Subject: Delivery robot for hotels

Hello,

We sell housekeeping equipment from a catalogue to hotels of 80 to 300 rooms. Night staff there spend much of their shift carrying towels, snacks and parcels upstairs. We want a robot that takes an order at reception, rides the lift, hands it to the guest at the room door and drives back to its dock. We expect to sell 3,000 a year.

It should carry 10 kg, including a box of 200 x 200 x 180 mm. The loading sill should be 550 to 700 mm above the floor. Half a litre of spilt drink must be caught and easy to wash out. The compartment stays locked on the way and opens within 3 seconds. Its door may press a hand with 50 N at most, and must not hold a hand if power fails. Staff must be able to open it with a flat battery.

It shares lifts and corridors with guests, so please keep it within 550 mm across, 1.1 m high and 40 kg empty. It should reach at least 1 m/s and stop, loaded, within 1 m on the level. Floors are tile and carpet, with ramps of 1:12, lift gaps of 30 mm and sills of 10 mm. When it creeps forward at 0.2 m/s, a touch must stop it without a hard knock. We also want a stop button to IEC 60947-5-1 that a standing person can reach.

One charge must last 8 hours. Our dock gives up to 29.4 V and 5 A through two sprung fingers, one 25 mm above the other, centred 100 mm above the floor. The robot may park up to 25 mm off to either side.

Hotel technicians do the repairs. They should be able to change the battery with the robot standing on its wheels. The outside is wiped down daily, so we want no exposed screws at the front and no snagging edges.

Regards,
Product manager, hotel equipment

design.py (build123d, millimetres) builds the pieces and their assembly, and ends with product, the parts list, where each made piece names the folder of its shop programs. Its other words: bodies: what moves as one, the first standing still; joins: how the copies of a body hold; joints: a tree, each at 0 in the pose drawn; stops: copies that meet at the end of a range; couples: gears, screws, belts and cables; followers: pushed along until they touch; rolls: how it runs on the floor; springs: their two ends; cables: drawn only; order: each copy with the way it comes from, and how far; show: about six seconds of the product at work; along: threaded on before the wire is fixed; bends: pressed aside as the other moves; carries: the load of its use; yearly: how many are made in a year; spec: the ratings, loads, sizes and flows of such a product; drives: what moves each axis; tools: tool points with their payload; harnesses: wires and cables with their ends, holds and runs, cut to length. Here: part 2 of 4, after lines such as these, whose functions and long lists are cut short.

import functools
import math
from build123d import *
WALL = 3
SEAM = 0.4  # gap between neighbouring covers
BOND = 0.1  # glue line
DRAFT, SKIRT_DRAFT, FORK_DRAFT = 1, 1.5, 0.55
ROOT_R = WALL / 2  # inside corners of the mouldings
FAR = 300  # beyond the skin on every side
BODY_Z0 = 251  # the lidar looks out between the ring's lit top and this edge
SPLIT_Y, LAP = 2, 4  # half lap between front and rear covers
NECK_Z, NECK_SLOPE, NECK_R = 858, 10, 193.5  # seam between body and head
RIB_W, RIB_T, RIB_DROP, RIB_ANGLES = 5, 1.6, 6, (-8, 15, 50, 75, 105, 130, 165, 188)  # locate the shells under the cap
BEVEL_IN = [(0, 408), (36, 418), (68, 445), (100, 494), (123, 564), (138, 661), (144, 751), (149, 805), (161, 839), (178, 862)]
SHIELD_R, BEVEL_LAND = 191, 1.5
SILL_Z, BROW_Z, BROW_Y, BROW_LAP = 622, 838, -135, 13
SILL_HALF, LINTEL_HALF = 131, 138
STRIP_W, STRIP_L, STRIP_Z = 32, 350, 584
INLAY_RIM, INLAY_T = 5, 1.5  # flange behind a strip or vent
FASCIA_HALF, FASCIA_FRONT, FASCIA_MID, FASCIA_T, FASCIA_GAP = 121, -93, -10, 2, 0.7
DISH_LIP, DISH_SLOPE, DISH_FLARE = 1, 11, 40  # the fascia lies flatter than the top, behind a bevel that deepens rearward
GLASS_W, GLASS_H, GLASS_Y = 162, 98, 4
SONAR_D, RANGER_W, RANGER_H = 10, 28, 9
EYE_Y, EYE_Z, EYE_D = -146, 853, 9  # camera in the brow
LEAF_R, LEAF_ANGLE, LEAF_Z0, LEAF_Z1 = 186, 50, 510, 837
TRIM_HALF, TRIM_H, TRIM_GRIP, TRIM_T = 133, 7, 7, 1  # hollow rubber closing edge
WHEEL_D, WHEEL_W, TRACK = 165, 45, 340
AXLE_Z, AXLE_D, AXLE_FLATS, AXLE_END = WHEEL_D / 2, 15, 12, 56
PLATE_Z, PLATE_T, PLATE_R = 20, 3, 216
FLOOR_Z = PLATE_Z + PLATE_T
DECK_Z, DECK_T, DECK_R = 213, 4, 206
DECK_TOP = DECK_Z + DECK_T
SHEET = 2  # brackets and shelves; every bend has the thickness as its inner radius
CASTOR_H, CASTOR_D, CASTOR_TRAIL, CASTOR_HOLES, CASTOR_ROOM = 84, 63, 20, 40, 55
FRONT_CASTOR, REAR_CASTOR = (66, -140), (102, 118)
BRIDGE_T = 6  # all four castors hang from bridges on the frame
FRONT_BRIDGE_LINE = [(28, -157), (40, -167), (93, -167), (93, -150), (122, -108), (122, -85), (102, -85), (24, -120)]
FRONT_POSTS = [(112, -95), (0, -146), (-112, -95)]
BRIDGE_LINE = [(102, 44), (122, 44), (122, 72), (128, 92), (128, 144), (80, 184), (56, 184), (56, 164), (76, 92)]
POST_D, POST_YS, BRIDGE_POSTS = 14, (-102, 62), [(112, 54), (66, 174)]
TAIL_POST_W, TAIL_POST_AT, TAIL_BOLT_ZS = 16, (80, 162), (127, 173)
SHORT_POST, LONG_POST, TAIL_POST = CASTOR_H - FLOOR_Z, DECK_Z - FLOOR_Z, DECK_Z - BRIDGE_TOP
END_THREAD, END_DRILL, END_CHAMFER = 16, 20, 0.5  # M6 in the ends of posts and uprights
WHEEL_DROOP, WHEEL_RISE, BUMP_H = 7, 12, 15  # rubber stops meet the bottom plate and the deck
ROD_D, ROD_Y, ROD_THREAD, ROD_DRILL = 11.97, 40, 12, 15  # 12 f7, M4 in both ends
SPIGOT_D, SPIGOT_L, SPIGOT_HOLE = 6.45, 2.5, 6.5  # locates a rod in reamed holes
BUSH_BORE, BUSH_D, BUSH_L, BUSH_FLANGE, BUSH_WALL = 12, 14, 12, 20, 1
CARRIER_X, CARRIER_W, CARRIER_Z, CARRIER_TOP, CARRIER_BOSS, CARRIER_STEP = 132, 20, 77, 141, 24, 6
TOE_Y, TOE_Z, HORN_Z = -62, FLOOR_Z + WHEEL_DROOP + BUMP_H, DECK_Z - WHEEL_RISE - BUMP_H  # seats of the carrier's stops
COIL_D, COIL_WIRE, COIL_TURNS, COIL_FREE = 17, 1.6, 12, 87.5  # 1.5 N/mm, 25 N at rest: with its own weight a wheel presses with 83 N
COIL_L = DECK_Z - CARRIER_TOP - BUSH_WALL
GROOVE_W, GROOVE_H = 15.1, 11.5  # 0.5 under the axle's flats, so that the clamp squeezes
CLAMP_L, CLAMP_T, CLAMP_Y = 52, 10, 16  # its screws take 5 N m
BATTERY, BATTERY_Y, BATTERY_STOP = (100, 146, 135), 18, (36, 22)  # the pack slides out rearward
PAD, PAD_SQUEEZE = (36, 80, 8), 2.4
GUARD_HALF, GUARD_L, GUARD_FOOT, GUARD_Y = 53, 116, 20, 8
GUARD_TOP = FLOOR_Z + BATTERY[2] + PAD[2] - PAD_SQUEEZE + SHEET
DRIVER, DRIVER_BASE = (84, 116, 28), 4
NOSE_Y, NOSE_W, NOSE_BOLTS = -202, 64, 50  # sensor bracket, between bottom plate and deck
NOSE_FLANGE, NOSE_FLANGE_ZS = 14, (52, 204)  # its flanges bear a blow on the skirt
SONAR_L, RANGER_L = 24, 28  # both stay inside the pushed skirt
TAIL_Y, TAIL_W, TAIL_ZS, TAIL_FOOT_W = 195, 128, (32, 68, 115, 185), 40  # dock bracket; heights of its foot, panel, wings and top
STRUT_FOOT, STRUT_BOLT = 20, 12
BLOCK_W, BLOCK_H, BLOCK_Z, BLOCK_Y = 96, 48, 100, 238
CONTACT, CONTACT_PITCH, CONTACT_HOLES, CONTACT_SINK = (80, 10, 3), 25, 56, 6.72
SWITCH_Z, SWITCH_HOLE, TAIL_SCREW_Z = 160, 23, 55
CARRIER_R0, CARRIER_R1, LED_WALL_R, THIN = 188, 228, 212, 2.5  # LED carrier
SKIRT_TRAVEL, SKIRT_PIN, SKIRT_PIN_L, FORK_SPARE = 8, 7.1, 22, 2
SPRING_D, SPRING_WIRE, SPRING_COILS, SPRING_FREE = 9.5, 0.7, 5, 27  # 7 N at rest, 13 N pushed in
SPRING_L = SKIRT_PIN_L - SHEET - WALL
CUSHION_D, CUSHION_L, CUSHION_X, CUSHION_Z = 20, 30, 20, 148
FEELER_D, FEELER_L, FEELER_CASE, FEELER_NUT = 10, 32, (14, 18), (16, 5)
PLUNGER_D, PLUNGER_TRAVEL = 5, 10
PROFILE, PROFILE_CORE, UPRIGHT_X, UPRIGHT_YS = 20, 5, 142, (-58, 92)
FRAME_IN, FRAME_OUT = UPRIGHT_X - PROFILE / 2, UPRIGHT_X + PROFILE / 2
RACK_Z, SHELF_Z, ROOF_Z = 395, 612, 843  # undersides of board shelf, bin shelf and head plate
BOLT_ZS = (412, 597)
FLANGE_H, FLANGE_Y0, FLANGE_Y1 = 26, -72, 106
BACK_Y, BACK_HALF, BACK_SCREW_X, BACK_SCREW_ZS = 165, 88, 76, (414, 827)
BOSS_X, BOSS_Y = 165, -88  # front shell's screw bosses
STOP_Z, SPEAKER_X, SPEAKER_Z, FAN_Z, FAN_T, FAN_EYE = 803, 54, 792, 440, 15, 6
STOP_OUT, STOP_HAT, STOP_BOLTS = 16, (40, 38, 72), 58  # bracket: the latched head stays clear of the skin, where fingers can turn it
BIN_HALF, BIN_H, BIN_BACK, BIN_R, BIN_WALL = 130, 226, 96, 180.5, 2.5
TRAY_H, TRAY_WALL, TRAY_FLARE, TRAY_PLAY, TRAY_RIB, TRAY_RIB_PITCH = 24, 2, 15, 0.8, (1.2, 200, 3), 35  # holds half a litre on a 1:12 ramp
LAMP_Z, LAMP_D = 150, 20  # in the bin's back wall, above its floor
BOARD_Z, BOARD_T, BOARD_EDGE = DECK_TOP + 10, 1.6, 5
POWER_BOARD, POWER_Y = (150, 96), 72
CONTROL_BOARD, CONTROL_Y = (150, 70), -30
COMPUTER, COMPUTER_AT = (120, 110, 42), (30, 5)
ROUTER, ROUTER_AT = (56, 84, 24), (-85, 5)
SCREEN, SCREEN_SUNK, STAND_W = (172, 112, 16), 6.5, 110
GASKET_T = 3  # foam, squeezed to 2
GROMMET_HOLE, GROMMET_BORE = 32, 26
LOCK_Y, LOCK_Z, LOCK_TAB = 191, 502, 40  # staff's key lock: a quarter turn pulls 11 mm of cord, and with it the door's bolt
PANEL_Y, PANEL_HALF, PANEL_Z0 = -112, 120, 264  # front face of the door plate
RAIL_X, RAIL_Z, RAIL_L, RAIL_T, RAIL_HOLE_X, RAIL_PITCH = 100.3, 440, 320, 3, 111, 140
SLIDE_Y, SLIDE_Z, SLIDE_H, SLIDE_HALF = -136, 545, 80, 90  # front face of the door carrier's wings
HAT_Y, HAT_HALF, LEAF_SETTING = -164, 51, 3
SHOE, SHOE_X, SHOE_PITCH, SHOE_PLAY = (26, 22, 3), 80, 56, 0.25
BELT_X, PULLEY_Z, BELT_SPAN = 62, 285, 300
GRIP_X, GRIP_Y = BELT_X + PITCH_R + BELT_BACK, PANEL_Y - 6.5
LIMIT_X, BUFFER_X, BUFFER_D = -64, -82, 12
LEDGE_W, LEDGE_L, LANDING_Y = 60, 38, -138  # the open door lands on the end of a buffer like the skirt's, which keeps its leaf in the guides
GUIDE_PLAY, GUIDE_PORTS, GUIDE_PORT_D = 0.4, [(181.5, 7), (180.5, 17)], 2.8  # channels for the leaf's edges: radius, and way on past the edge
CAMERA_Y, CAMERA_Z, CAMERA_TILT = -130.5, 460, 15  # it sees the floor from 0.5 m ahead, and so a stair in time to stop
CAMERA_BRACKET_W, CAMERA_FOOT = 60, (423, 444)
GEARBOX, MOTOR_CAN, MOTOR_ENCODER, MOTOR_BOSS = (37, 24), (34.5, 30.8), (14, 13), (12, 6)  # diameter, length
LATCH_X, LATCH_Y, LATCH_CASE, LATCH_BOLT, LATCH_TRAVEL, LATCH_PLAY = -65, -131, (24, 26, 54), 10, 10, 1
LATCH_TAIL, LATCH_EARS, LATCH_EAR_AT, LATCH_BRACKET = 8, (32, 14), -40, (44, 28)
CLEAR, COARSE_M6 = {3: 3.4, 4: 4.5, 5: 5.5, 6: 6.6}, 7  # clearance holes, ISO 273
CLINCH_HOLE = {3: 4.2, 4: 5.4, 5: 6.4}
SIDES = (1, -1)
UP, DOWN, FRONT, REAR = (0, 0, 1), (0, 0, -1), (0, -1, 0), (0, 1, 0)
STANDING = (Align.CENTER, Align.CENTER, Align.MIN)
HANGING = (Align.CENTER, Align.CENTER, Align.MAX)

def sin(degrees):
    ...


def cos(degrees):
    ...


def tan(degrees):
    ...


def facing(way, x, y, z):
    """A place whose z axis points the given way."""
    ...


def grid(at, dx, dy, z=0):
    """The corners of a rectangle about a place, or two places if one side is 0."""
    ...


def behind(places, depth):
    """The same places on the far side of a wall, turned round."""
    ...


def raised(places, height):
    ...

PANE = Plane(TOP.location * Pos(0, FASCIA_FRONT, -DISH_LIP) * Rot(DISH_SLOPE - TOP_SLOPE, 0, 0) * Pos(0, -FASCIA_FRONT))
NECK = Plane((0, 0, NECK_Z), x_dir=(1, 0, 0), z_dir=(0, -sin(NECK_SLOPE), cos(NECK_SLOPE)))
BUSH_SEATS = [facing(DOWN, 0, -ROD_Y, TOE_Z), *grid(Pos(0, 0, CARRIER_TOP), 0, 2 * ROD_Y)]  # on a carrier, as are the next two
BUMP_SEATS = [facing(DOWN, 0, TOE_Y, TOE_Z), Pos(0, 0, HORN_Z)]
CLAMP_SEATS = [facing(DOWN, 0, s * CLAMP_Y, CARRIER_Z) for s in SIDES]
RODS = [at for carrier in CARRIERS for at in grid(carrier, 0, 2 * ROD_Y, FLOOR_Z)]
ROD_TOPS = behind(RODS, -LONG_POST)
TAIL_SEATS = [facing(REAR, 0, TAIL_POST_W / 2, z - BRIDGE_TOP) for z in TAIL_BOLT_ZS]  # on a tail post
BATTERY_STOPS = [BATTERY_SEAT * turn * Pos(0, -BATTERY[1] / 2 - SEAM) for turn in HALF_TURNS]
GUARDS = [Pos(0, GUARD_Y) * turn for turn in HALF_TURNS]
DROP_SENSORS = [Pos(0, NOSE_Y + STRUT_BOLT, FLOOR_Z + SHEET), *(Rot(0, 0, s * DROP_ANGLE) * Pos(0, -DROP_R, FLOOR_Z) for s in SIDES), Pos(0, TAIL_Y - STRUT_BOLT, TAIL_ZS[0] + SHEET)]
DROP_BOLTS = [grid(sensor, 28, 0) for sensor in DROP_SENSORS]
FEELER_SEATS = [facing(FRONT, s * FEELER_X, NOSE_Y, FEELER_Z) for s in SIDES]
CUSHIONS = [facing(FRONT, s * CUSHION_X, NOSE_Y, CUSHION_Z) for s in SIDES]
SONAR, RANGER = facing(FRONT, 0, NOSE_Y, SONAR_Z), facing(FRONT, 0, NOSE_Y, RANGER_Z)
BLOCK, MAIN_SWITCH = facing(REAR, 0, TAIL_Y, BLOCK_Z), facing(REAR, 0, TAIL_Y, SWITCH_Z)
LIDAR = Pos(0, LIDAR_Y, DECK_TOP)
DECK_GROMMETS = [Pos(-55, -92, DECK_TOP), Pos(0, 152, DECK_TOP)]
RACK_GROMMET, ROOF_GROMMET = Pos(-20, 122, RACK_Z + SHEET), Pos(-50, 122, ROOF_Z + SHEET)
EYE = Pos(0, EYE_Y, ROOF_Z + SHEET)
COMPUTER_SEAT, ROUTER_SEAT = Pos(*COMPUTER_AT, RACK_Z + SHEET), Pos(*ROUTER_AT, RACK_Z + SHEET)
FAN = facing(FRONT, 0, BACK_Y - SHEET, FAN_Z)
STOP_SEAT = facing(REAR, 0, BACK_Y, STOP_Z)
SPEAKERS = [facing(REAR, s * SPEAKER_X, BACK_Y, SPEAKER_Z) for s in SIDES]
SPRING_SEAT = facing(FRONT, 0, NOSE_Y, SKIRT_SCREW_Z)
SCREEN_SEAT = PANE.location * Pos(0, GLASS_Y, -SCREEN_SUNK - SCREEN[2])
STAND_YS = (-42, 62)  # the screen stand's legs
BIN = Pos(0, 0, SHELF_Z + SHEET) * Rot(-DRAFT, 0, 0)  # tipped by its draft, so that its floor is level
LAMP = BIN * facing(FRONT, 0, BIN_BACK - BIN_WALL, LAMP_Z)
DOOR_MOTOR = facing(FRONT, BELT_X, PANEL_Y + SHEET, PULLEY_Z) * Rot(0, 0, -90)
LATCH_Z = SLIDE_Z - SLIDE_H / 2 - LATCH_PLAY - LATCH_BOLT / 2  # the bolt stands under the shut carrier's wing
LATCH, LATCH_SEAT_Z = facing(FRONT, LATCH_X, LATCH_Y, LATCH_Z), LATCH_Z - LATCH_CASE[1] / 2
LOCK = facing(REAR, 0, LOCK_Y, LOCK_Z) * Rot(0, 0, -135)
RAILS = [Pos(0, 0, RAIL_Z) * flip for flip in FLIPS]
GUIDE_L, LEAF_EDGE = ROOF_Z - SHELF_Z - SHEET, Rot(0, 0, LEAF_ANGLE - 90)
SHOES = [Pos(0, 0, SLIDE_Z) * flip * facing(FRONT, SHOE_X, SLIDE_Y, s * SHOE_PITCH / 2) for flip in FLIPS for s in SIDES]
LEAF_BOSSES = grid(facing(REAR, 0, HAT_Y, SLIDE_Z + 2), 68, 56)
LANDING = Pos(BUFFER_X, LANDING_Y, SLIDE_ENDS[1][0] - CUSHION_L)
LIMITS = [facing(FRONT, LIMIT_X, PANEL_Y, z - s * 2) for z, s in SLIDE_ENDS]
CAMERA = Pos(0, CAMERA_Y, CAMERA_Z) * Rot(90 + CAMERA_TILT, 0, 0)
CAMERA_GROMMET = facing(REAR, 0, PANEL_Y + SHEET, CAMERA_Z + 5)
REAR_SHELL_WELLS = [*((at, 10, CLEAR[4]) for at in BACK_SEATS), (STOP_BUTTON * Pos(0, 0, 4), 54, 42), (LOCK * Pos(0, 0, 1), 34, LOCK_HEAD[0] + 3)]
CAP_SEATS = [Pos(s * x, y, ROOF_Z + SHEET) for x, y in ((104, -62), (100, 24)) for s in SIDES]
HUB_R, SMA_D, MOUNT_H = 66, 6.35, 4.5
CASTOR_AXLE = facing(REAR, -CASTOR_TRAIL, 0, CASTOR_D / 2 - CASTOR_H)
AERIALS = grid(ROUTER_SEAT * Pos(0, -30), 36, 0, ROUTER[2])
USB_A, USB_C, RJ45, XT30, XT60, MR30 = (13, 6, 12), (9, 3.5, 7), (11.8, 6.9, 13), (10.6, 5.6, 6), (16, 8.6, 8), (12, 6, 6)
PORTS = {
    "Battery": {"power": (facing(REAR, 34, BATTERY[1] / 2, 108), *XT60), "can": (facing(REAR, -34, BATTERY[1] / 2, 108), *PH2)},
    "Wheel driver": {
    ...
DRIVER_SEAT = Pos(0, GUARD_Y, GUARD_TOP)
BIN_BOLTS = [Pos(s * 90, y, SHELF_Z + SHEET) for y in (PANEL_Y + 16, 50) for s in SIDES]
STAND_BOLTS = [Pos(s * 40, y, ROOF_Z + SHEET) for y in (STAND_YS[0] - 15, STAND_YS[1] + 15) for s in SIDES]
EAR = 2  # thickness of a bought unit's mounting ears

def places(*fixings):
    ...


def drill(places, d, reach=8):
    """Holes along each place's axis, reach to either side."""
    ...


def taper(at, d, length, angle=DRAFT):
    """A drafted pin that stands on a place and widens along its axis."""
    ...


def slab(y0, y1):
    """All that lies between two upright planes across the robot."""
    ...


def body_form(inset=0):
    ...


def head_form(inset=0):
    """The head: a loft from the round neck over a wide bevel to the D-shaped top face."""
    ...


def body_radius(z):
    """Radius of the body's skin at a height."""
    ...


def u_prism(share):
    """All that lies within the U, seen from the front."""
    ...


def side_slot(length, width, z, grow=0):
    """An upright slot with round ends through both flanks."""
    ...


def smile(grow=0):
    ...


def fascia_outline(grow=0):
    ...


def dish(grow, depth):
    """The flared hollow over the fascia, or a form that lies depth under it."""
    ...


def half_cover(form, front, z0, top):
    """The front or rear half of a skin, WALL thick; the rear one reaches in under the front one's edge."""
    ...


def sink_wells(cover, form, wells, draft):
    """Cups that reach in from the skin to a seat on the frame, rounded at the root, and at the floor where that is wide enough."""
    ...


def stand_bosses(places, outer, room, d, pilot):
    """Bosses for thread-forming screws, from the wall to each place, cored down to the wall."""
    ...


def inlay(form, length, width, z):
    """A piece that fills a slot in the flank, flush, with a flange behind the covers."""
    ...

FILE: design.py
def make_rear_shell():
    with BuildPart() as shell:
        add(half_cover(body_form, False, BODY_Z0, NECK))
        add(slab(-FAR, SPLIT_Y) - body_form(WALL / 2 + BOND), mode=Mode.SUBTRACT)
        add(side_slot(STRIP_L, STRIP_W, STRIP_Z, SEAM), mode=Mode.SUBTRACT)
        sink_wells(shell, body_form, REAR_SHELL_WELLS, DRAFT)
        with BuildSketch(Plane.XZ):  # slots for the fan's air and the speakers
            with Locations((0, FAN_Z)):
                Circle(FAN_EYE / 2)  # the sprue is drilled out here
                with GridLocations(42, 8, 2, 7):
                    SlotOverall(26, 4)
            with Locations(*[(s * SPEAKER_X, SPEAKER_Z - 2) for s in SIDES]), GridLocations(0, 7, 1, 5):
                SlotOverall(28, 3)
        extrude(amount=-FAR, mode=Mode.SUBTRACT)
    return shell.part


def make_shield():
    """The sunk panel under the door, with the two jambs beside it."""
    with BuildPart() as shield:
        with BuildSketch():
            Circle(SHIELD_R)
            Circle(SHIELD_R - WALL, mode=Mode.SUBTRACT)
        extrude(amount=NECK_Z + 50)
        add(u_prism(1.3), mode=Mode.INTERSECT)
        split(bisect_by=Plane.XY.offset(BEVEL_IN[0][1] - 14))
        split(bisect_by=NECK, keep=Keep.BOTTOM)
        with BuildSketch(Plane.XZ) as doorway:
            Polygon((-SILL_HALF, SILL_Z), (SILL_HALF, SILL_Z), (LINTEL_HALF, BROW_Z + 5), (-LINTEL_HALF, BROW_Z + 5), align=None)
            fillet(doorway.vertices().group_by(Axis.Y)[0], 6)
        extrude(amount=FAR, mode=Mode.SUBTRACT)
        extrude(smile(BOND), amount=FAR, dir=FRONT, mode=Mode.SUBTRACT)
        rebate = extrude(smile(INLAY_RIM + SEAM), amount=FAR, dir=FRONT, mode=Mode.PRIVATE)
        add(rebate & Solid.make_cylinder(SHIELD_R - INLAY_T, SILL_Z), mode=Mode.SUBTRACT)
    return shield.part


def make_smile_window():
    with BuildPart() as window:
        for grow, r in ((0, SHIELD_R), (INLAY_RIM, SHIELD_R - INLAY_T - BOND)):
            add(extrude(smile(grow), amount=FAR, dir=FRONT, mode=Mode.PRIVATE) & Solid.make_cylinder(r, SILL_Z))
        Cylinder(SHIELD_R - WALL, SILL_Z, align=STANDING, mode=Mode.SUBTRACT)
    return window.part


def make_side_strip():
    with BuildPart() as strip:
        add(inlay(body_form, STRIP_L, STRIP_W, STRIP_Z))
    return strip.part


def cap_rib(angle):
    """A rib inside the cap that reaches down behind the shells' top edge."""
    z = NECK_Z + NECK_R * sin(angle) * tan(NECK_SLOPE)
    with BuildPart() as rib:
        with BuildSketch(Plane.XY.offset(z - RIB_DROP)):
            with PolarLocations(body_radius(z) - WALL - SEAM - RIB_W / 2, 1, angle):
                Rectangle(RIB_W, RIB_T)
        extrude(amount=45, taper=-0.6 * DRAFT)
        chamfer(rib.edges().group_by(Axis.Z)[0].sort_by_distance((FAR * cos(angle), FAR * sin(angle), z))[0], 2)
    return rib.part.split(Plane.XY.offset(z + 2), Keep.BOTTOM) + (rib.part & head_form(WALL / 2))


def cap_room():
    """The room under the cap, rounded along the top's edge and round the dish."""
    with BuildPart() as room:
        add(head_form(WALL))
        fillet(room.faces().sort_by(Axis.Z)[-1].edges(), 2 * WALL)
        add(dish(2, FASCIA_T + THIN), mode=Mode.SUBTRACT)
        fillet(room.edges(Select.NEW), ROOT_R)
    return room.part


def make_head_cap():
    recess, underside = PANE.offset(-FASCIA_T), PANE.offset(-FASCIA_T - THIN)
    with BuildPart() as cap:
        add(head_form())
        split(bisect_by=NECK.offset(SEAM))
        add(cap_room(), mode=Mode.SUBTRACT)
        split(bisect_by=Plane.XZ.offset(-BROW_Y), keep=Keep.BOTTOM)
        extrude(recess * fascia_outline(FASCIA_GAP), amount=5, dir=UP, mode=Mode.SUBTRACT)
        add(dish(0, 1), mode=Mode.SUBTRACT)
        fillet(cap.faces().sort_by_distance(recess.origin)[0].edges(), FASCIA_GAP)
        with BuildSketch(underside):
            with Locations((0, GLASS_Y)):
                RectangleRounded(GLASS_W + 3, GLASS_H + 4, 4)
        extrude(amount=5, dir=UP, both=True, mode=Mode.SUBTRACT)
        for at in CAP_SEATS:  # screw wells under the fascia
            add(taper(at, 14, 120, DRAFT * 0.6).split(PANE.offset(-FASCIA_T - 1), Keep.BOTTOM))
            fillet(cap.edges(Select.NEW), THIN / 2)
            add(taper(at * Pos(0, 0, WALL), 10, 120, DRAFT * 0.6), mode=Mode.SUBTRACT)
        drill(CAP_SEATS, CLEAR[4])
        for angle in RIB_ANGLES:
            add(cap_rib(angle))
    return cap.part


def make_brow():
    """The fixed black part over the door; it lies under the cap's front edge."""
    with BuildPart() as brow:
        add(head_form(WALL + BOND) & slab(-FAR, BROW_Y + BROW_LAP))
        split(bisect_by=Plane.XY.offset(BROW_Z))
        add(head_form(WALL + BOND + THIN), mode=Mode.SUBTRACT)
        drill([facing(FRONT, 0, EYE_Y, EYE_Z)], EYE_D + 1, 50)
    return brow.part


def make_fascia():
    with BuildPart() as fascia:
        with BuildSketch():
            add(fascia_outline())
            with Locations((0, GLASS_Y)):
                RectangleRounded(GLASS_W + 1, GLASS_H + 1, 3.5, mode=Mode.SUBTRACT)
        extrude(amount=FASCIA_T)
    return fascia.part


def make_door_leaf():
    with BuildPart() as leaf:
        with BuildSketch(Plane.XY.offset(LEAF_Z0)):
            Circle(LEAF_R)
            Circle(LEAF_R - WALL, mode=Mode.SUBTRACT)
            Polygon((0, 0), (-FAR * tan(LEAF_ANGLE), -FAR), (FAR * tan(LEAF_ANGLE), -FAR), align=None, mode=Mode.INTERSECT)
        extrude(amount=LEAF_Z1 - LEAF_Z0)
        with Locations((0, 0, LEAF_Z1)):  # seat of the rubber edge
            Box(2 * TRIM_HALF + SEAM, 2 * FAR, TRIM_H, align=HANGING, mode=Mode.SUBTRACT)
        stand_bosses(LEAF_BOSSES, Solid.make_cylinder(LEAF_R - 1, LEAF_Z1), Solid.make_cylinder(LEAF_R - WALL - 0.2, LEAF_Z1), 7.5, 2.8)
    return leaf.part


def make_door_edge():
    """A rubber channel on the leaf's top, with a hollow bulb that gives way to a finger"""
    middle, width, seat = LEAF_R - WALL / 2, WALL + 2 * TRIM_T, LEAF_Z1 - TRIM_H
    with BuildPart() as edge:
        with BuildSketch(Plane.XZ) as section:
            with Locations((middle, LEAF_Z1)):
                Rectangle(width, TRIM_H + TRIM_GRIP, align=(Align.CENTER, Align.MAX))
            fillet(section.vertices().group_by(Axis.Y)[-1], 2)
            with Locations((middle, seat)):
                Rectangle(WALL + BOND, TRIM_GRIP, align=(Align.CENTER, Align.MAX), mode=Mode.SUBTRACT)
            with Locations((middle, seat + TRIM_H / 2)):
                SlotOverall(TRIM_H - 2 * TRIM_T, WALL, rotation=90, mode=Mode.SUBTRACT)
        revolve(axis=Axis((0, 0, 0), DOWN), revolution_arc=180)
        Box(2 * TRIM_HALF, 2 * FAR, 4 * FAR, align=STANDING, mode=Mode.INTERSECT)
    return edge.part


def bin_form(inset=0):
    """The bin's outside, or a face inset from it: a drafted box that runs out past the door."""
    with BuildPart() as form:
        for y in (BIN_BACK - inset, -BIN_R - 10):
            grow = -y * tan(DRAFT) - inset
            high = BIN_H - 2 * BIN_R * tan(DRAFT)
            with BuildSketch(Plane.XZ.offset(-y)):
                with Locations((0, high / 2)):
                    RectangleRounded(2 * (BIN_HALF - 2 + grow), high + 2 * grow, 14 + grow)
        loft(ruled=True)
        fillet(form.faces().sort_by(Axis.Y)[-1].edges(), 8 - inset)
    return form.part


def bin_blank():
    """Liner of the load space"""
    with BuildPart() as liner:
        add(bin_form())
        add(BIN.inverse() * Solid.make_cylinder(BIN_R, 4 * FAR), mode=Mode.INTERSECT)
        add(bin_form(BIN_WALL), mode=Mode.SUBTRACT)
        drill([BIN.inverse() * LAMP], LAMP_D + 0.2)
    return liner.part


def make_bin():
    with BuildPart() as liner:
        add(bin_blank())
        drill(own(BIN, "bin"), CLEAR[4])
    return liner.part


def tray_outline(inset):
    """The inside of the bin, seen from above."""
    back, r = BIN_BACK - BIN_WALL - inset, BIN_R - inset
    with BuildSketch() as outline:
        Polygon(*both_sides([(BIN_HALF - 2 - BIN_WALL - inset - y * tan(DRAFT), y) for y in (-FAR, back)]), align=None)
        Circle(r, mode=Mode.INTERSECT)
        fillet(outline.vertices(), 13 - inset)
    return outline.sketch


def tray_form(inset=0):
    with BuildPart() as form:
        for z in (inset, TRAY_H):
            with BuildSketch(Plane.XY.offset(TRAY_RIB[2] + z)):
                add(tray_outline(TRAY_PLAY + inset / cos(TRAY_FLARE) + (TRAY_H - z) * tan(TRAY_FLARE)))
        loft(ruled=True)
        fillet(form.edges().group_by(Axis.Z)[0], 3 - inset)
    return form.part


def make_drip_tray():
    """Catches what is spilt, and lifts out to be washed; its ribs keep it off the bin's screws"""
    with BuildPart() as tray:
        add(tray_form())
        add(tray_form(TRAY_WALL), mode=Mode.SUBTRACT)
        with Locations((0, -22)), GridLocations(TRAY_RIB_PITCH, 0, 7, 1):
            Box(*TRAY_RIB, align=STANDING)
    return tray.part


def make_screen_gasket():
    """Seals the screen's bezel against the cap"""
    with BuildPart() as gasket:
        with BuildSketch():
            RectangleRounded(SCREEN[0], SCREEN[1], 5)
            RectangleRounded(GLASS_W, GLASS_H, 3, mode=Mode.SUBTRACT)
        extrude(amount=GASKET_T)
    return gasket.part


# ---- Chassis and frame
def fold(plane, line, width, t=SHEET):
    """Bent sheet along a centre line drawn on a plane, half its width to either side."""
    points = [Vector(p) for p in line]
    normals = [Vector(0, 0, 1).cross(b - a).normalized() for a, b in zip(points, points[1:])]
    mitres = [normals[0], *((a + b) / (1 + a.dot(b)) for a, b in zip(normals, normals[1:])), normals[-1]]
    left, right = [[p + m * (s * t / 2) for p, m in zip(points, mitres)] for s in SIDES]
    with BuildSketch() as section:
        Polygon(*left, *right[::-1], align=None)
        for k in range(1, len(points) - 1):
            inner, outer = (left, right) if normals[k - 1].cross(normals[k]).Z > 0 else (right, left)
            fillet(section.vertices().sort_by_distance(inner[k])[0], t)
            fillet(section.vertices().sort_by_distance(outer[k])[0], 2 * t)
    extrude(plane.offset(-width / 2) * section.sketch, amount=width, dir=plane.z_dir)


def both_sides(half):
    """An outline from its right half."""
    return [*half, *((-x, y) for x, y in half[::-1])]


def side_flanges(z, way):
    """A shelf's two flanges, bent up or down against the uprights."""
    mid, x = z + SHEET / 2, FRAME_IN - SHEET / 2
    for s in SIDES:
        line = [(s * (x - 8), mid), (s * x, mid), (s * x, mid + way * (FLANGE_H - SHEET / 2))]
        fold(Plane.XZ.offset(-(FLANGE_Y0 + FLANGE_Y1) / 2), line, FLANGE_Y1 - FLANGE_Y0)


def tapped(spots, through=False):
    """Blind M6 threads, drilled deeper at the core size."""
    with Locations(*spots):
        Cylinder(3, END_THREAD, align=HANGING, mode=Mode.SUBTRACT)
        if not through:
            Cylinder(2.5, END_DRILL, align=HANGING, mode=Mode.SUBTRACT)


def rod_seats(spots):
    with Locations(*spots):  # H7
        CounterSinkHole(SPIGOT_HOLE / 2, SPIGOT_HOLE / 2 + END_CHAMFER, counter_sink_angle=90)


def make_bottom_plate():
    with BuildPart() as plate:
        with BuildSketch(Plane.XY.offset(PLATE_Z)):
            Circle(PLATE_R)
            with GridLocations(TRACK, 0, 2, 1):  # with its clamp off, a wheel drops out downward
                RectangleRounded(WHEEL_W + 5, WHEEL_D + 5, 12, mode=Mode.SUBTRACT)
            with GridLocations(2 * CARRIER_X, 0, 2, 1):
                RectangleRounded(44, CLAMP_L + 2, 6, mode=Mode.SUBTRACT)
            with Locations(*both_sides([FRONT_CASTOR, REAR_CASTOR])):
                Circle(CASTOR_ROOM, mode=Mode.SUBTRACT)
            with Locations(*[(0, at.position.Y) for at in DROP_SENSORS[::3]]):
                SlotOverall(38, 12, mode=Mode.SUBTRACT)
        extrude(amount=PLATE_T)
        drill(places("post feet"), CLEAR[6])
        rod_seats(RODS)
        drill(places("bracket feet"), CLEAR[4])
        drill(places("plate nuts"), CLINCH_HOLE[4])
        drill(DROP_BOLTS[1] + DROP_BOLTS[2], 3)
        drill(DROP_SENSORS[1:3], 12)
    return plate.part


def make_deck():
    with BuildPart() as deck:
        with BuildSketch(Plane.XY.offset(DECK_Z)):
            Circle(DECK_R)
        extrude(amount=DECK_T)
        drill(places("deck"), COARSE_M6)
        drill(places("upright feet"), CLEAR[6])
        rod_seats(ROD_TOPS)
        drill(places("bracket tops"), CLEAR[4])
        drill(places("ring nuts"), CLINCH_HOLE[4])
        drill(places("standoffs"), CLINCH_HOLE[3])
        drill(places("lidar"), CLEAR[3])
        drill(DECK_GROMMETS, GROMMET_HOLE)
    return deck.part


def castor_seat(line, castors, bolts):
    """A flat plate with four tapped holes for each castor."""
    with BuildPart() as plate:
        with BuildSketch() as outline:
            Polygon(*line, align=None)
            fillet(outline.vertices(), 4)
        extrude(amount=BRIDGE_T / 2, both=True)
        drill([at for castor in castors for at in grid(Pos(castor), CASTOR_HOLES, CASTOR_HOLES)], 5)
        drill([Pos(spot) for spot in bolts], CLEAR[6])
    return plate.part


def make_front_bridge():
    return castor_seat(both_sides(FRONT_BRIDGE_LINE), both_sides([FRONT_CASTOR]), FRONT_POSTS)


def make_castor_bridge():
    return castor_seat(BRIDGE_LINE, [REAR_CASTOR], [*BRIDGE_POSTS, TAIL_POST_AT])


def pillar(d, length):
    with BuildPart() as bar:
        Cylinder(d / 2, length, align=STANDING)
        chamfer(bar.edges().filter_by(GeomType.CIRCLE), END_CHAMFER)
        tapped([Pos(0, 0, length), Rot(180, 0, 0)])
    return bar.part


def make_short_post():
    return pillar(POST_D, SHORT_POST)


def make_long_post():
    return pillar(POST_D, LONG_POST)


def make_tail_post():
    with BuildPart() as post:
        Box(TAIL_POST_W, TAIL_POST_W, TAIL_POST, align=STANDING)
        tapped([Pos(0, 0, TAIL_POST), Rot(180, 0, 0)])
        drill(TAIL_SEATS, 4, TAIL_POST_W)
    return post.part


def make_guide_rod():
    with BuildPart() as rod:
        Cylinder(ROD_D / 2, LONG_POST, align=STANDING)
        chamfer(rod.edges().filter_by(GeomType.CIRCLE), END_CHAMFER)
        with Locations((0, 0, -SPIGOT_L)):
            Cylinder(SPIGOT_D / 2, LONG_POST + 2 * SPIGOT_L, align=STANDING)
        rims = rod.edges().filter_by(GeomType.CIRCLE).sort_by(Axis.Z)
        chamfer([rims[0], rims[-1]], END_CHAMFER)
        with Locations(Pos(0, 0, LONG_POST + SPIGOT_L), *behind([Pos()], SPIGOT_L)):
            Cylinder(2, ROD_THREAD, align=HANGING, mode=Mode.SUBTRACT)
            Cylinder(3.3 / 2, ROD_DRILL, align=HANGING, mode=Mode.SUBTRACT)
    return rod.part


def carrier_blank(stock=0):
    """A long boss with a toe, a web with a horn, and a short boss; with stock on the seats of clamp and bushes."""
    near, far, half = ROD_Y - CARRIER_BOSS / 2, ROD_Y + CARRIER_BOSS / 2, CARRIER_W / 2
    sole, seat, top, web, lug = TOE_Z - stock, CARRIER_Z - stock, CARRIER_TOP + stock, CARRIER_TOP - CARRIER_STEP, CARRIER_TOP - CARRIER_BOSS
    instep, armpit = (-far, TOE_Z + CARRIER_BOSS + 2), (CLAMP_L / 2, lug)
    with BuildPart() as blank:
        with BuildSketch(Plane.YZ) as outline:
            Polygon((TOE_Y - half, sole), (stock - near, sole), (stock - near, seat), (CLAMP_L / 2, seat), armpit, (far, lug),
                    *both_sides([(far, top), (near, top), (near, web), (half, web), (half, HORN_Z)]), instep, (TOE_Y - half, instep[1]), align=None)
            for corner in (instep, armpit, *both_sides([(near, web), (half, web)])):
                fillet(outline.vertices().sort_by_distance((*corner, 0))[0], 4)
        extrude(amount=half, both=True)
    return blank.part


def make_wheel_carrier():
    with BuildPart() as carrier:
        add(carrier_blank())
        with Locations((0, 0, CARRIER_Z)):
            Box(CARRIER_W, GROOVE_W, GROOVE_H, align=STANDING, mode=Mode.SUBTRACT)
        with Locations(*BUSH_SEATS):  # H7
            CounterSinkHole(BUSH_D / 2, BUSH_D / 2 + BUSH_WALL, counter_sink_angle=90)
        tapped(CLAMP_SEATS + BUMP_SEATS)
    return carrier.part


def make_axle_clamp():
    with BuildPart() as clamp:
        with BuildSketch():
            RectangleRounded(CARRIER_W, CLAMP_L, 3)
            with GridLocations(0, 2 * CLAMP_Y, 1, 2):
                Circle(CLEAR[6] / 2, mode=Mode.SUBTRACT)
        extrude(amount=CLAMP_T)
    return clamp.part


def tube(d, bore, length):
    with BuildPart() as sleeve:
        with BuildSketch():
            Circle(d / 2)
            Circle(bore / 2, mode=Mode.SUBTRACT)
        extrude(amount=length)
    return sleeve.part


def make_spring():
    return tube(SPRING_D, SPRING_D - 2 * SPRING_WIRE, SPRING_L)


def make_wheel_spring():
    return tube(COIL_D, COIL_D - 2 * COIL_WIRE, COIL_L)


def make_battery_pad():
    with BuildPart() as pad:
        with BuildSketch():
            RectangleRounded(PAD[0], PAD[1], 5)
        extrude(amount=PAD[2])
    return pad.part


def make_battery_guard():
    """One of two halves; the wheel driver's base ties them together."""
    x, foot, top = GUARD_HALF - SHEET / 2, FLOOR_Z + SHEET / 2, GUARD_TOP - SHEET / 2
    with BuildPart() as guard:
        fold(Plane.XZ, [(GUARD_HALF + GUARD_FOOT, foot), (x, foot), (x, top), (1, top)], GUARD_L)
        drill(own(GUARDS[0], "guard")[2:], CLEAR[4])
        drill(own(GUARDS[0], "left guard nuts"), CLINCH_HOLE[4])
    return guard.part


def make_battery_stop():
    (width, leg), mid = BATTERY_STOP, SHEET / 2
    with BuildPart() as stop:
        fold(Plane.YZ, [(-leg, mid), (-mid, mid), (-mid, leg)], width)
        drill(own(BATTERY_STOPS[0], "battery stops", 2), CLEAR[4])
    return stop.part


def floor_window(sensor):
    with BuildSketch() as window:
        SlotOverall(14, 7)
    extrude(sensor * window.sketch, amount=-SHEET, mode=Mode.SUBTRACT)


def make_sensor_bracket():
    web, toe, foot, top = NOSE_Y + SHEET / 2, NOSE_Y + STRUT_FOOT, FLOOR_Z + SHEET / 2, DECK_Z - SHEET / 2
    (low, high), side = NOSE_FLANGE_ZS, NOSE_W / 2 + 2 * SHEET
    with BuildPart() as bracket:
        fold(Plane.YZ, [(toe, foot), (web, foot), (web, top), (toe, top)], NOSE_W)
        fold(Plane.XY.offset((low + high) / 2), both_sides([(side, NOSE_Y + NOSE_FLANGE), (side, web)]), high - low)
        floor_window(DROP_SENSORS[0])
        drill([SPRING_SEAT], SKIRT_PIN)
        drill(FEELER_SEATS, FEELER_D + 0.5)
        drill(CUSHIONS, CLEAR[6])
        drill(places("nose nuts"), CLINCH_HOLE[4])
        drill(places("sensor nuts"), CLINCH_HOLE[3])
        drill([SONAR, RANGER], 20)
    return bracket.part


def make_dock_bracket():
    """A hat section on the tail posts; four screws from behind free it, and the battery's way out."""
    foot, sill, waist, top = TAIL_ZS
    web, leg, wing = TAIL_Y - SHEET / 2, TAIL_W / 2 + 5, TAIL_POST_AT[1] + (TAIL_POST_W + SHEET) / 2
    with BuildPart() as bracket:
        fold(Plane.XY.offset((waist + top) / 2), both_sides([(TAIL_POST_AT[0] + TAIL_POST_W / 2, wing), (leg, wing), (leg, web)]), top - waist)
        fold(Plane.YZ, [(TAIL_Y - STRUT_FOOT, foot + SHEET / 2), (web, foot + SHEET / 2), (web, sill)], TAIL_FOOT_W)
        with BuildSketch(Plane(facing(REAR, 0, TAIL_Y, (sill + top) / 2))):
            RectangleRounded(TAIL_W, top - sill, 4)
        extrude(amount=-SHEET)
        floor_window(DROP_SENSORS[3])
        with BuildSketch(Plane(BLOCK)):
            RectangleRounded(26, 30, 8)
        extrude(amount=-SHEET, mode=Mode.SUBTRACT)
        drill(places("tail"), CLEAR[4])
        drill(places("tail nuts"), CLINCH_HOLE[4])
        drill(places("tail foot nuts"), CLINCH_HOLE[3])
        drill([MAIN_SWITCH], SWITCH_HOLE)
    return bracket.part


def make_charging_block():
    depth = BLOCK_Y - TAIL_Y
    with BuildPart() as block:
        with BuildSketch():
            RectangleRounded(BLOCK_W, BLOCK_H, 6)
        extrude(amount=depth, taper=1.5)
        fillet(block.edges().group_by(Axis.Z)[-1], 1.5 * THIN)
        with BuildSketch():
            SlotCenterToCenter(BLOCK_W + 16, 14)
        extrude(amount=THIN)
        fillet(block.edges(Select.NEW).filter_by(Axis.Y).group_by(Axis.Z)[-1], THIN / 2)
        with BuildSketch():
            RectangleRounded(BLOCK_W - 2 * THIN, BLOCK_H - 2 * THIN, 6 - THIN)
        extrude(amount=depth - THIN, taper=1.5, mode=Mode.SUBTRACT)
        fillet(block.faces().filter_by(Plane.XY).sort_by(Axis.Z)[-2].edges(), THIN / 2)
        drill([BLOCK.inverse() * at for at in places("block")], CLEAR[4])
        drill([BLOCK.inverse() * at for at in places("contacts")], CLEAR[3])
    return block.part


def make_charging_strip():
    length, width, thick = CONTACT
    with BuildPart() as strip:
        with BuildSketch():
            RectangleRounded(length, width, 3)
        extrude(amount=thick)
        with Locations(*grid(Pos(), CONTACT_HOLES, 0, thick)):
            CounterSinkHole(CLEAR[3] / 2, CONTACT_SINK / 2, counter_sink_angle=90)
    return strip.part


def profile_outline():
    """Aluminium profile 20 x 20 with four slots of 6."""
    half = PROFILE / 2
    corner = [(4.6, 3.4), (6.8, 5.6), (8.2, 5.6), (8.2, 3.1), (half, 3.1), (half, half - 0.8)]
    quarter = corner + [(y, x) for x, y in corner[::-1]]
    return [(round(x * cos(a) - y * sin(a), 3), round(x * sin(a) + y * cos(a), 3)) for a in range(0, 360, 90) for x, y in quarter]


def make_upright():
    length = ROOF_Z - DECK_TOP
    with BuildPart() as upright:
        with BuildSketch():
            Polygon(*profile_outline(), align=None)
            Circle(PROFILE_CORE / 2, mode=Mode.SUBTRACT)
        extrude(amount=length)
        tapped([Pos(0, 0, length), Rot(180, 0, 0)], through=True)
        drill([facing((1, 0, 0), 0, 0, z - DECK_TOP) for z in BOLT_ZS], CLEAR[5], PROFILE)
    return upright.part


def make_side_strap():
    x, y = FRAME_OUT + SHEET / 2, BOSS_Y + SHEET / 2
    with BuildPart() as strap:
        fold(Plane.XY, [(x, UPRIGHT_YS[1] + PROFILE / 2), (x, y), (BOSS_X + 7, y)], 24)
        drill([facing((1, 0, 0), x, at, 0) for at in UPRIGHT_YS], CLEAR[5])
        drill([facing(REAR, BOSS_X, y, 0)], CLEAR[4])
    return strap.part


def make_board_shelf():
    mid, side = RACK_Z + SHEET / 2, FRAME_IN - 2 * SHEET
    front, back, tongue = PANEL_Y + 1.5 * SHEET, BACK_Y - SHEET / 2, 44
    step, tab = LOCK_Z - LOCK_TAB / 2, LOCK_Y - SHEET / 2
    with BuildPart() as shelf:
        with BuildSketch(Plane.XY.offset(RACK_Z)):
            Polygon(*both_sides([(tongue, PANEL_Y + 3 * SHEET), (side, FLANGE_Y0), (side, FLANGE_Y1), (BACK_HALF, BACK_Y - 2 * SHEET)]), align=None)
        extrude(amount=SHEET)
        side_flanges(RACK_Z, 1)
        fold(Plane.YZ, [(front + 8, mid), (front, mid), (front, RACK_Z + FLANGE_H)], 2 * tongue)
        fold(Plane.YZ, [(back - 8, mid), (back, mid), (back, FAN_Z + 35)], 2 * BACK_HALF)
        fold(Plane.YZ, [(back, FAN_Z + 32), (back, step), (tab, step), (tab, step + LOCK_TAB)], LOCK_TAB)
        with BuildSketch(Plane(LOCK)):
            add(lock_section(0.2))
        extrude(amount=-SHEET, mode=Mode.SUBTRACT)
        drill(places("board shelf nuts"), CLINCH_HOLE[5])
        drill(places("rack nuts"), CLINCH_HOLE[4])
        drill([FAN], 57)
        drill([RACK_GROMMET], GROMMET_HOLE)
    return shelf.part


def guide_ear():
    """Corners of the ear that bears an end of a door guide."""
    return [tuple((LEAF_EDGE * Pos(spot)).position)[:2] for spot in ((BIN_R - 5, 3), (LEAF_R, 3), (LEAF_R - 1, 22))]

def make_bin_shelf():
    side, r, corner = FRAME_IN - 2 * SHEET, BIN_R - 3, guide_ear()[0]
    with BuildPart() as shelf:
        with BuildSketch(Plane.XY.offset(SHELF_Z)):
            with BuildLine():
                Polyline(*both_sides([*guide_ear(), (side, FLANGE_Y0 - 4), (side, FLANGE_Y1)]))
                ThreePointArc((-corner[0], corner[1]), (0, -r), corner)
            make_face()
        extrude(amount=SHEET, dir=UP)
        side_flanges(SHELF_Z, -1)
        drill(places("bin shelf nuts"), CLINCH_HOLE[5])
        drill(places("bin nuts"), CLINCH_HOLE[4])
        drill(BIN_BOLTS[:2], CLEAR[4])
        drill(places("guide feet"), 4)
    return shelf.part


def make_head_plate():
    mid, back, side = ROOF_Z + SHEET / 2, BACK_Y - SHEET / 2, FRAME_OUT + 2
    y0, y1 = UPRIGHT_YS[0] - PROFILE / 2 - 4, UPRIGHT_YS[1] + PROFILE / 2
    with BuildPart() as plate:
        with BuildSketch(Plane.XY.offset(ROOF_Z)) as outline:
            Polygon(*both_sides([(24, EYE_Y - 12), *guide_ear()[1:], (side, y0), (side, y1), (BACK_HALF + 22, y1), (BACK_HALF, BACK_Y - 2 * SHEET)]), align=None)
            fillet(outline.vertices().filter_by_position(Axis.Y, -FAR, y1 + 1), 4)
        extrude(amount=SHEET)
        fold(Plane.YZ, [(back - 8, mid), (back, mid), (back, SPEAKER_Z - 26)], 2 * BACK_HALF)
        drill(places("head plate"), CLEAR[6])
        drill(places("head nuts"), CLINCH_HOLE[4])
        drill(places("eye"), CLEAR[3])
        drill(places("speakers"), CLEAR[3])
        drill(SPEAKERS, 37)
        drill(places("guide tops"), 4)
        drill([STOP_SEAT], 32)
        drill([ROOF_GROMMET], GROMMET_HOLE)
    return plate.part


def make_stop_bracket():
    (width, crown, length), foot, web = STOP_HAT, SHEET / 2, STOP_OUT - SHEET / 2
    with BuildPart() as bracket:
        fold(Plane.YZ, both_sides([(length / 2, foot), (crown / 2, foot), (crown / 2, web)]), width)
        with BuildSketch(Plane.XY.offset(STOP_OUT)):  # hole and key recess of IEC 60947-5-1
            Circle(22.3 / 2)
            Rectangle(24.1 - 22.3 / 2, 3.2, align=(Align.MIN, Align.CENTER))
        extrude(amount=-SHEET, mode=Mode.SUBTRACT)
        drill(own(STOP_SEAT, "stop bracket"), CLEAR[4])
    return bracket.part


def make_screen_stand():
    foot, under = ROOF_Z + 1.5 * SHEET, (SCREEN_SEAT * Pos(0, 0, -SHEET / 2)).position
    (y0, z0), (y1, z1) = [(y, under.Z + (y - under.Y) * tan(DISH_SLOPE)) for y in STAND_YS]
    with BuildPart() as stand:
        fold(Plane.YZ, [(y0 - 23, foot), (y0, foot), (y0, z0), (y1, z1), (y1, foot), (y1 + 23, foot)], STAND_W)
        drill(STAND_BOLTS, CLEAR[4])
        drill(places("screen"), CLEAR[3])
    return stand.part


# ---- Door drive
def make_door_plate():
    y, top, ledge = PANEL_Y + SHEET / 2, SHELF_Z - SHEET / 2, LANDING.position.Z - SHEET / 2
    with BuildPart() as plate:
        fold(Plane.YZ, [(y, PANEL_Z0), (y, top), (PANEL_Y + FLANGE_H, top)], 2 * PANEL_HALF)
        fold(Plane.YZ.offset(BUFFER_X), [(y, ledge + 8), (y, ledge), (PANEL_Y - LEDGE_L, ledge)], LEDGE_W)
        with BuildSketch(Plane.XZ.offset(-PANEL_Y)):
            with Locations((0, SLIDE_Z + 2)):  # a driver reaches the leaf's screws through here
                RectangleRounded(90, 90, 8)
            with Locations((0, 355)):
                RectangleRounded(90, 60, 8)
            with Locations((BELT_X, PULLEY_Z + BELT_SPAN)):  # the idler slides up to tighten the belt
                SlotCenterToCenter(6, CLEAR[5], rotation=90)
            with Locations((LATCH_X, LATCH_Z)):
                RectangleRounded(LATCH_CASE[0] + 2, LATCH_CASE[1] + 2, 2)
        extrude(amount=-SHEET, mode=Mode.SUBTRACT)
        drill(places("door plate nuts"), CLINCH_HOLE[4])
        drill([CAMERA_GROMMET], GROMMET_HOLE)
        drill(places("latch bracket", "buffer", "door plate"), CLEAR[4])
        drill([LANDING], CLEAR[6])
        drill(places("limits", "door motor"), CLEAR[3])
        drill([DOOR_MOTOR], MOTOR_BOSS[0] + 0.3)
        drill(LIMITS, 10.5)
    return plate.part


def make_latch_bracket():
    (width, leg), foot, shelf = LATCH_BRACKET, PANEL_Y + 1.5 * SHEET, LATCH_SEAT_Z - SHEET / 2
    with BuildPart() as bracket:
        fold(Plane.YZ.offset(LATCH_X), [(foot, LATCH_SEAT_Z - leg), (foot, shelf), (LATCH_Y + LATCH_CASE[2], shelf)], width)
        drill(places("latch bracket nuts"), CLINCH_HOLE[4])
        drill(places("latch nuts"), CLINCH_HOLE[3])
    return bracket.part


def make_camera_bracket():
    (toe, knee), foot, top = CAMERA_FOOT, PANEL_Y - SHEET / 2, (CAMERA * Pos(0, 13, -SHEET / 2)).position
    with BuildPart() as bracket:
        fold(Plane.YZ, [(foot, toe), (foot, knee), (top.Y + (top.Z - knee) * tan(CAMERA_TILT), knee), (top.Y, top.Z)], CAMERA_BRACKET_W)
        with BuildSketch(Plane(CAMERA)):  # for the plug
            RectangleRounded(20, 12, 4)
        extrude(amount=-SHEET, mode=Mode.SUBTRACT)
        drill(places("camera"), CLEAR[3])
        drill(places("camera bracket"), CLEAR[4])
    return bracket.part


def guide_outline():
    """Two lips round the leaf's edge, and a body for the screw ports; x is the radius, y runs on past the edge."""
    inner, outer = LEAF_R - WALL - GUIDE_PLAY, LEAF_R + GUIDE_PLAY
    return [(inner - 2, -6), (inner, -6), (inner, 1), (outer, 1), (outer, -6), (outer + 1.1, -6), (outer + 1.1, 4), (LEAF_R - 1, 21), (inner - 6, 21), (inner - 6, 4)]


def make_door_guide():
    with BuildPart() as guide:
        with BuildSketch():
            Polygon(*guide_outline(), align=None)
            with Locations(*GUIDE_PORTS):
                Circle(GUIDE_PORT_D / 2, mode=Mode.SUBTRACT)
        extrude(amount=GUIDE_L / 2, both=True)
    return guide.part


def rail_outline():
    """A foot, a web and two lips that form the shoes' groove."""
    lip, web, toe = RAIL_X - 7.3, RAIL_X + RAIL_T, RAIL_HOLE_X + 7
    near, far = SLIDE_Y + SHOE_PLAY, SLIDE_Y - SHOE[2] - SHOE_PLAY
    return [(RAIL_X, PANEL_Y), (RAIL_X, near + THIN), (lip, near + THIN), (lip, near + 0.5), (lip + 0.5, near), (RAIL_X, near), (RAIL_X, far), (lip + 0.5, far),
            (lip, far - 0.5), (lip, far - THIN), (web, far - THIN), (web, PANEL_Y - RAIL_T), (toe, PANEL_Y - RAIL_T), (toe, PANEL_Y)]


def make_door_rail():
    with BuildPart() as rail:
        with BuildSketch():
            Polygon(*rail_outline(), align=None)
        extrude(amount=RAIL_L / 2, both=True)
        drill([RAILS[0].inverse() * at for at in places("rails")[:3]], CLEAR[4])
    return rail.part


def make_door_carrier():
    wing, crown, x = SLIDE_Y + SHEET / 2, HAT_Y + SHEET / 2, HAT_HALF - SHEET / 2
    with BuildPart() as carrier:
        fold(Plane.XY.offset(SLIDE_Z), both_sides([(SLIDE_HALF, wing), (x, wing), (x, crown)]), SLIDE_H)
        drill(places("shoe nuts"), CLINCH_HOLE[3])
        drill(places("belt bracket"), CLEAR[3])
        with BuildSketch(*[Plane(at) for at in LEAF_BOSSES]):  # the leaf is set to its gap under the brow
            SlotCenterToCenter(LEAF_SETTING, 3.8, rotation=90)
        extrude(amount=SHEET, mode=Mode.SUBTRACT)
    return carrier.part


def make_door_shoe():
    length, width, thick = SHOE
    with BuildPart() as shoe:
        with BuildSketch():
            with Locations((RAIL_X - SHOE_PLAY - SHOE_X - length / 2, 0)):
                RectangleRounded(length, width, 2)
        extrude(amount=thick)
        drill([SHOES[0].inverse() * at for at in places("shoes")[:2]], CLEAR[3])
    return shoe.part


def make_belt_bracket():
    x, y = GRIP_X + SHEET / 2, SLIDE_Y + 1.5 * SHEET
    with BuildPart() as bracket:
        fold(Plane.XY.offset(SLIDE_Z), [(SLIDE_HALF, y), (x, y), (x, GRIP_Y + 4.5)], 24)
        drill(places("belt bracket nuts"), CLINCH_HOLE[3])
        drill(places("belt clamp"), CLEAR[3])
    return bracket.part


# ---- Circuit boards
def bare_board(length, width):
    with BuildPart() as board:
        with BuildSketch():
            Rectangle(length, width)
            with GridLocations(length / 2 - BOARD_EDGE, width - 2 * BOARD_EDGE, 3, 2):
                Circle(1.6, mode=Mode.SUBTRACT)
        extrude(amount=BOARD_T)
    return board.part


def make_power_board():
    return bare_board(*POWER_BOARD)


def make_control_board():
    return bare_board(*CONTROL_BOARD)


def sockets(*spots):
    """Socket mouths: place, width, height, depth."""
    for at, width, height, depth in spots:
        with Locations(at):
            Box(width, height, depth, align=HANGING, mode=Mode.SUBTRACT)


def own(seat, fixing, count=None):
    """A fixing's places as a unit on its seat sees them."""
    return [seat.inverse() * at for at in places(fixing)[:count]]


def make_hub_stator():
    """Hollow axle with two flats, 27 wound teeth and the encoder's reader."""
    with BuildPart() as stator:
        with BuildSketch(Plane.XY.offset(-AXLE_END)):
            Circle(AXLE_D / 2)
        extrude(amount=AXLE_END + 19)
        chamfer(stator.edges().filter_by(GeomType.CIRCLE), 0.5)
        with Locations(*grid(Pos(0, 0, CARRIER_X + CARRIER_W / 2 - TRACK / 2), 0, AXLE_FLATS + 4)):
            Box(AXLE_D, 4, AXLE_END, align=HANGING, mode=Mode.SUBTRACT)
        Cylinder(40, 4)
        with BuildSketch():
            Circle(41)
            with PolarLocations(48.5, 27):
                Rectangle(18, 8)
            Circle(36, mode=Mode.SUBTRACT)
        extrude(amount=13, both=True)
        with Locations((26, 0, 2)):
            Box(12, 20, 10, align=STANDING)
        drill([Pos(0, 0, -AXLE_END)], 8, 40)
    return stator.part


def make_hub_rotor():
    """Casing, side cover and 30 magnets."""
    half = WHEEL_W / 2
    with BuildPart() as rotor:
        with BuildSketch(Plane.XZ):
            Polygon((0, half), (24, half), (30, 20), (HUB_R, 20), (HUB_R, -20), (30, -20), (24, -half), (8, -half), (8, -19), (16, -19), (16, -10), (19, -10),
                    (19, -17), (61, -17), (61, 17), (19, 17), (19, 10), (16, 10), (16, 19), (12, 19), (12, 20), (0, 20), align=None)
        revolve(axis=Axis.Z)
        with PolarLocations(60, 30):
            Box(3, 10, 26)
        with Locations((0, 0, -20)), PolarLocations(60, 6):
            Cylinder(3.5, 2, align=HANGING)
    return rotor.part


def make_hub_bearing():
    return tube(31.94, AXLE_D, 9)  # 6002-2RS


def make_hub_tyre():
    with BuildPart() as tyre:
        with BuildSketch(Plane.XZ) as section:
            with Locations((HUB_R, 0)):
                Rectangle(WHEEL_D / 2 - HUB_R, WHEEL_W, align=(Align.MIN, Align.CENTER))
            fillet(section.vertices().group_by(Axis.X)[-1], 8)
            with Locations((WHEEL_D / 2, 0)), GridLocations(0, 12, 1, 2):
                Rectangle(4, 2.5, mode=Mode.SUBTRACT)
        revolve(axis=Axis.Z)
    return tyre.part


def make_castor_plate():
    with BuildPart() as plate:
        with BuildSketch():
            RectangleRounded(52, 52, 5)
            with GridLocations(CASTOR_HOLES, CASTOR_HOLES, 2, 2):
                Circle(CLEAR[5] / 2, mode=Mode.SUBTRACT)
        extrude(amount=-2.5)
        Cylinder(17, 6, align=HANGING)  # upper ball race
        Cylinder(4, 14, align=HANGING)  # king pin, riveted under the fork
        with Locations((0, 0, -12.1)):
            Cylinder(6, 2, align=HANGING)
    return plate.part


def make_castor_fork():
    axle = CASTOR_AXLE.position
    with BuildPart() as fork:
        with BuildSketch(Plane.XZ):
            Polygon((-18, -10), (axle.X - 7, axle.Z), (axle.X + 6, axle.Z - 3), (18, -14), (18, -10), align=None)
            with Locations((axle.X, axle.Z)):
                Circle(7.5)
        extrude(amount=14, both=True)
        with Locations((0, 0, -12)):
            Box(80, 24, 80, align=HANGING, mode=Mode.SUBTRACT)
        with Locations((0, 0, -10)):
            Cylinder(18, 3.9, align=STANDING)
        drill([Pos()], 8.1, 14)
        with Locations(CASTOR_AXLE):
            Cylinder(3, 30)
    return fork.part


def make_castor_wheel():
    with BuildPart() as wheel:
        Cylinder(CASTOR_D / 2, 21)
        fillet(wheel.edges().filter_by(GeomType.CIRCLE), 4)
        drill([Pos(0, 0, s * 10.5) for s in SIDES], 44, 4)
        Cylinder(8, 23.7)
        Hole(3.05)
    return wheel.part


def make_bush():
    with BuildPart() as bush:
        Cylinder(BUSH_FLANGE / 2, BUSH_WALL, align=STANDING)
        Cylinder(BUSH_D / 2, BUSH_L - BUSH_WALL, align=HANGING)
        Hole(BUSH_BORE / 2 + 0.01)
    return bush.part


def make_bump_stop():
    with BuildPart() as stop:
        Cone(9, 7, BUMP_H, align=STANDING)
        Cylinder(3, 12, align=HANGING)
    return stop.part


def make_bumper():
    """The dark lower rim feels what is too low for the sliding skirt: feet and kerbs."""
    with BuildPart() as strip:
        with BuildSketch(Plane.XZ):
            with Locations((PLATE_R + 1, PLATE_Z + PLATE_T / 2)):
                RectangleRounded(12, 13, 3)
            with Locations((PLATE_R, PLATE_Z + PLATE_T / 2)):
                Rectangle(10, PLATE_T, align=(Align.MAX, Align.CENTER), mode=Mode.SUBTRACT)
        revolve(axis=Axis.Z)
    return strip.part


def make_bump_switch():
    """A threaded barrel on a round case; the origin is the barrel's mouth."""
    with BuildPart() as switch:
        Cylinder(FEELER_D / 2, FEELER_L, align=HANGING)
        chamfer(switch.edges().sort_by(Axis.Z)[-1], END_CHAMFER)
        with Locations((0, 0, -FEELER_L)):
            Cylinder(FEELER_CASE[0] / 2, FEELER_CASE[1], align=HANGING)
        drill([Pos()], PLUNGER_D + 0.1, 2 * PLUNGER_TRAVEL)
        sockets(*PORTS["Bump switch"].values())
    return switch.part


def make_bump_switch_plunger():
    with BuildPart() as plunger:
        Cylinder(PLUNGER_D / 2, 2 * PLUNGER_TRAVEL)
        fillet(plunger.edges().sort_by(Axis.Z)[-1], 2)
    return plunger.part


def make_skirt_buffer():
    with BuildPart() as buffer:
        Cylinder(CUSHION_D / 2, CUSHION_L, align=STANDING)
        fillet(buffer.edges().sort_by(Axis.Z)[-1], 1)
        drill([Pos()], 6, 8)
    return buffer.part


def make_battery():
    with BuildPart() as pack:
        Box(*BATTERY, align=STANDING)
        fillet(pack.edges(), 4)
        with BuildSketch(Plane.XY.offset(55)):  # handle
            with Locations((0, BATTERY[1] / 2)):
                RectangleRounded(84, 52, 10)
                RectangleRounded(72, 40, 5, mode=Mode.SUBTRACT)
        extrude(amount=14)
        sockets(*PORTS["Battery"].values())
        with Locations(*grid(PORTS["Battery"]["power"][0], 7.2, 0, -0.5)):
            Cylinder(2.2, XT60[2], align=HANGING)
    return pack.part


def make_wheel_driver():
    width, length, height = DRIVER
    with BuildPart() as driver:
        Box(width, length, DRIVER_BASE, align=STANDING)
        Box(width, length - 26, height, align=STANDING)
        with Locations((0, 0, height)), GridLocations(8, 0, 9, 1):
            Box(4, length, 4, align=HANGING, mode=Mode.SUBTRACT)
        drill(own(DRIVER_SEAT, "driver"), CLEAR[4])
        sockets(*PORTS["Wheel driver"].values())
    return driver.part


def make_computer():
    width, depth, height = COMPUTER
    with BuildPart() as computer:
        Box(width + 24, depth - 16, EAR, align=STANDING)
        Box(*COMPUTER, align=STANDING)
        with Locations((0, 0, height)), GridLocations(8, 0, 14, 1):
            Box(5, depth, 9, align=HANGING, mode=Mode.SUBTRACT)
        drill(own(COMPUTER_SEAT, "computer"), CLEAR[4])
        sockets(*PORTS["Computer"].values())
    return computer.part


def make_router():
    with BuildPart() as router:
        Box(ROUTER[0] + 24, 20, EAR, align=STANDING)
        with BuildSketch():
            RectangleRounded(ROUTER[0], ROUTER[1], 3)
        extrude(amount=ROUTER[2])
        with Locations(*[ROUTER_SEAT.inverse() * at for at in AERIALS]):
            Cylinder(SMA_D / 2, 7, align=STANDING)
        drill(own(ROUTER_SEAT, "router"), CLEAR[4])
        sockets(*PORTS["Router"].values())
    return router.part


def make_aerial():
    with BuildPart() as aerial:
        Cone(5, 3.5, 105, align=STANDING)
        fillet(aerial.edges().sort_by(Axis.Z)[-1], 2)
        drill([Pos()], SMA_D, 8)
    return aerial.part


def make_lidar():
    """The scan plane lies 30.5 above the foot."""
    with BuildPart() as lidar:
        with BuildSketch():
            RectangleRounded(56, 56, 6)
        extrude(amount=22)
        Cylinder(26, 39, align=STANDING)
        fillet(lidar.edges().sort_by(Axis.Z)[-1], 3)
        drill(raised(own(LIDAR, "lidar"), -DECK_T), 3, 6)
        sockets(*PORTS["Lidar"].values())
    return lidar.part


def make_depth_camera():
    with BuildPart() as camera:
        with BuildSketch():
            SlotOverall(90, 25)
        extrude(amount=25)
        drill([Pos(x, 0, 25) for x in (-32, -12, 18, 32)], 9, 1)
        drill(raised(own(CAMERA, "camera"), -SHEET), 3, 7)
        sockets(*PORTS["Depth camera"].values())
    return camera.part


def make_brow_camera():
    with BuildPart() as camera:
        Box(24, 16, 15, align=STANDING)
        with Locations(facing(FRONT, 0, 0, EYE_Z - ROOF_Z - SHEET)):
            Cylinder(EYE_D / 2, 25, align=STANDING)
        drill(raised(own(EYE, "eye"), -SHEET), 3, 6)
        sockets(*PORTS["Brow camera"].values())
    return camera.part


def make_sonar():
    with BuildPart() as sonar:
        Box(52, 16, EAR, align=STANDING)
        Box(34, 24, 14, align=STANDING)
        Cylinder(SONAR_D / 2, SONAR_L, align=STANDING)
        drill(own(SONAR, "sonar"), CLEAR[3])
        sockets(*PORTS["Sonar"].values())
    return sonar.part


def make_ranger():
    with BuildPart() as ranger:
        Box(52, 16, EAR, align=STANDING)
        Box(34, 24, 18, align=STANDING)
        with BuildSketch():
            SlotOverall(RANGER_W, RANGER_H)
        extrude(amount=RANGER_L)
        drill(grid(Pos(0, 0, RANGER_L), 16, 0), 6, 0.5)
        drill(own(RANGER, "ranger"), CLEAR[3])
        sockets(*PORTS["Ranger"].values())
    return ranger.part


def make_drop_sensor():
    with BuildPart() as sensor:
        with BuildSketch():
            SlotOverall(36, 8)
        extrude(amount=EAR)
        Box(18, 14, 12, align=STANDING)
        drill(own(DROP_SENSORS[0], "drop sensors", 2), CLEAR[3])
        sockets(*PORTS["Drop sensor"].values())
    return sensor.part


def make_touchscreen():
    with BuildPart() as screen:
        with BuildSketch():
            RectangleRounded(SCREEN[0], SCREEN[1], 5)
        extrude(amount=SCREEN[2])
        with BuildSketch():
            RectangleRounded(GLASS_W, GLASS_H, 3)
        extrude(amount=SCREEN[2] + SCREEN_SUNK)
        drill(raised(own(SCREEN_SEAT, "screen"), -SHEET), 3, 6)
        sockets(*PORTS["Touchscreen"].values())
    return screen.part


def make_speaker():
    with BuildPart() as speaker:
        with BuildSketch():
            RectangleRounded(40, 40, 4)
            Circle(17, mode=Mode.SUBTRACT)
        extrude(amount=1)
        with BuildSketch(Plane.XZ):
            Polygon((0, -18), (12, -18), (12, -10), (18, -2), (18, 1), (16, 1), (5, -4), (0, -2), align=None)
        revolve(axis=Axis.Z)
        drill(own(SPEAKERS[0], "speakers", 4), 3.2)
    return speaker.part


def make_fan_frame():
    with BuildPart() as frame:
        with BuildSketch():
            RectangleRounded(60, 60, 4)
            Circle(28.5, mode=Mode.SUBTRACT)
        extrude(amount=FAN_T)
        with BuildSketch():
            Circle(14)
            with PolarLocations(21, 4):
                Rectangle(16, 3)
        extrude(amount=2.4)
        Cylinder(4, 11, align=STANDING)
        drill(own(FAN, "fan"), 4.3, 20)
    return frame.part


def make_fan_rotor():
    with BuildPart() as rotor:
        with Locations((0, 0, 8.7)):
            Cylinder(14, 11)
            with PolarLocations(20, 7):
                Box(14, 13, 1, rotation=(40, 0, 0))
        drill([Pos()], 8.1, 11.05)
    return rotor.part
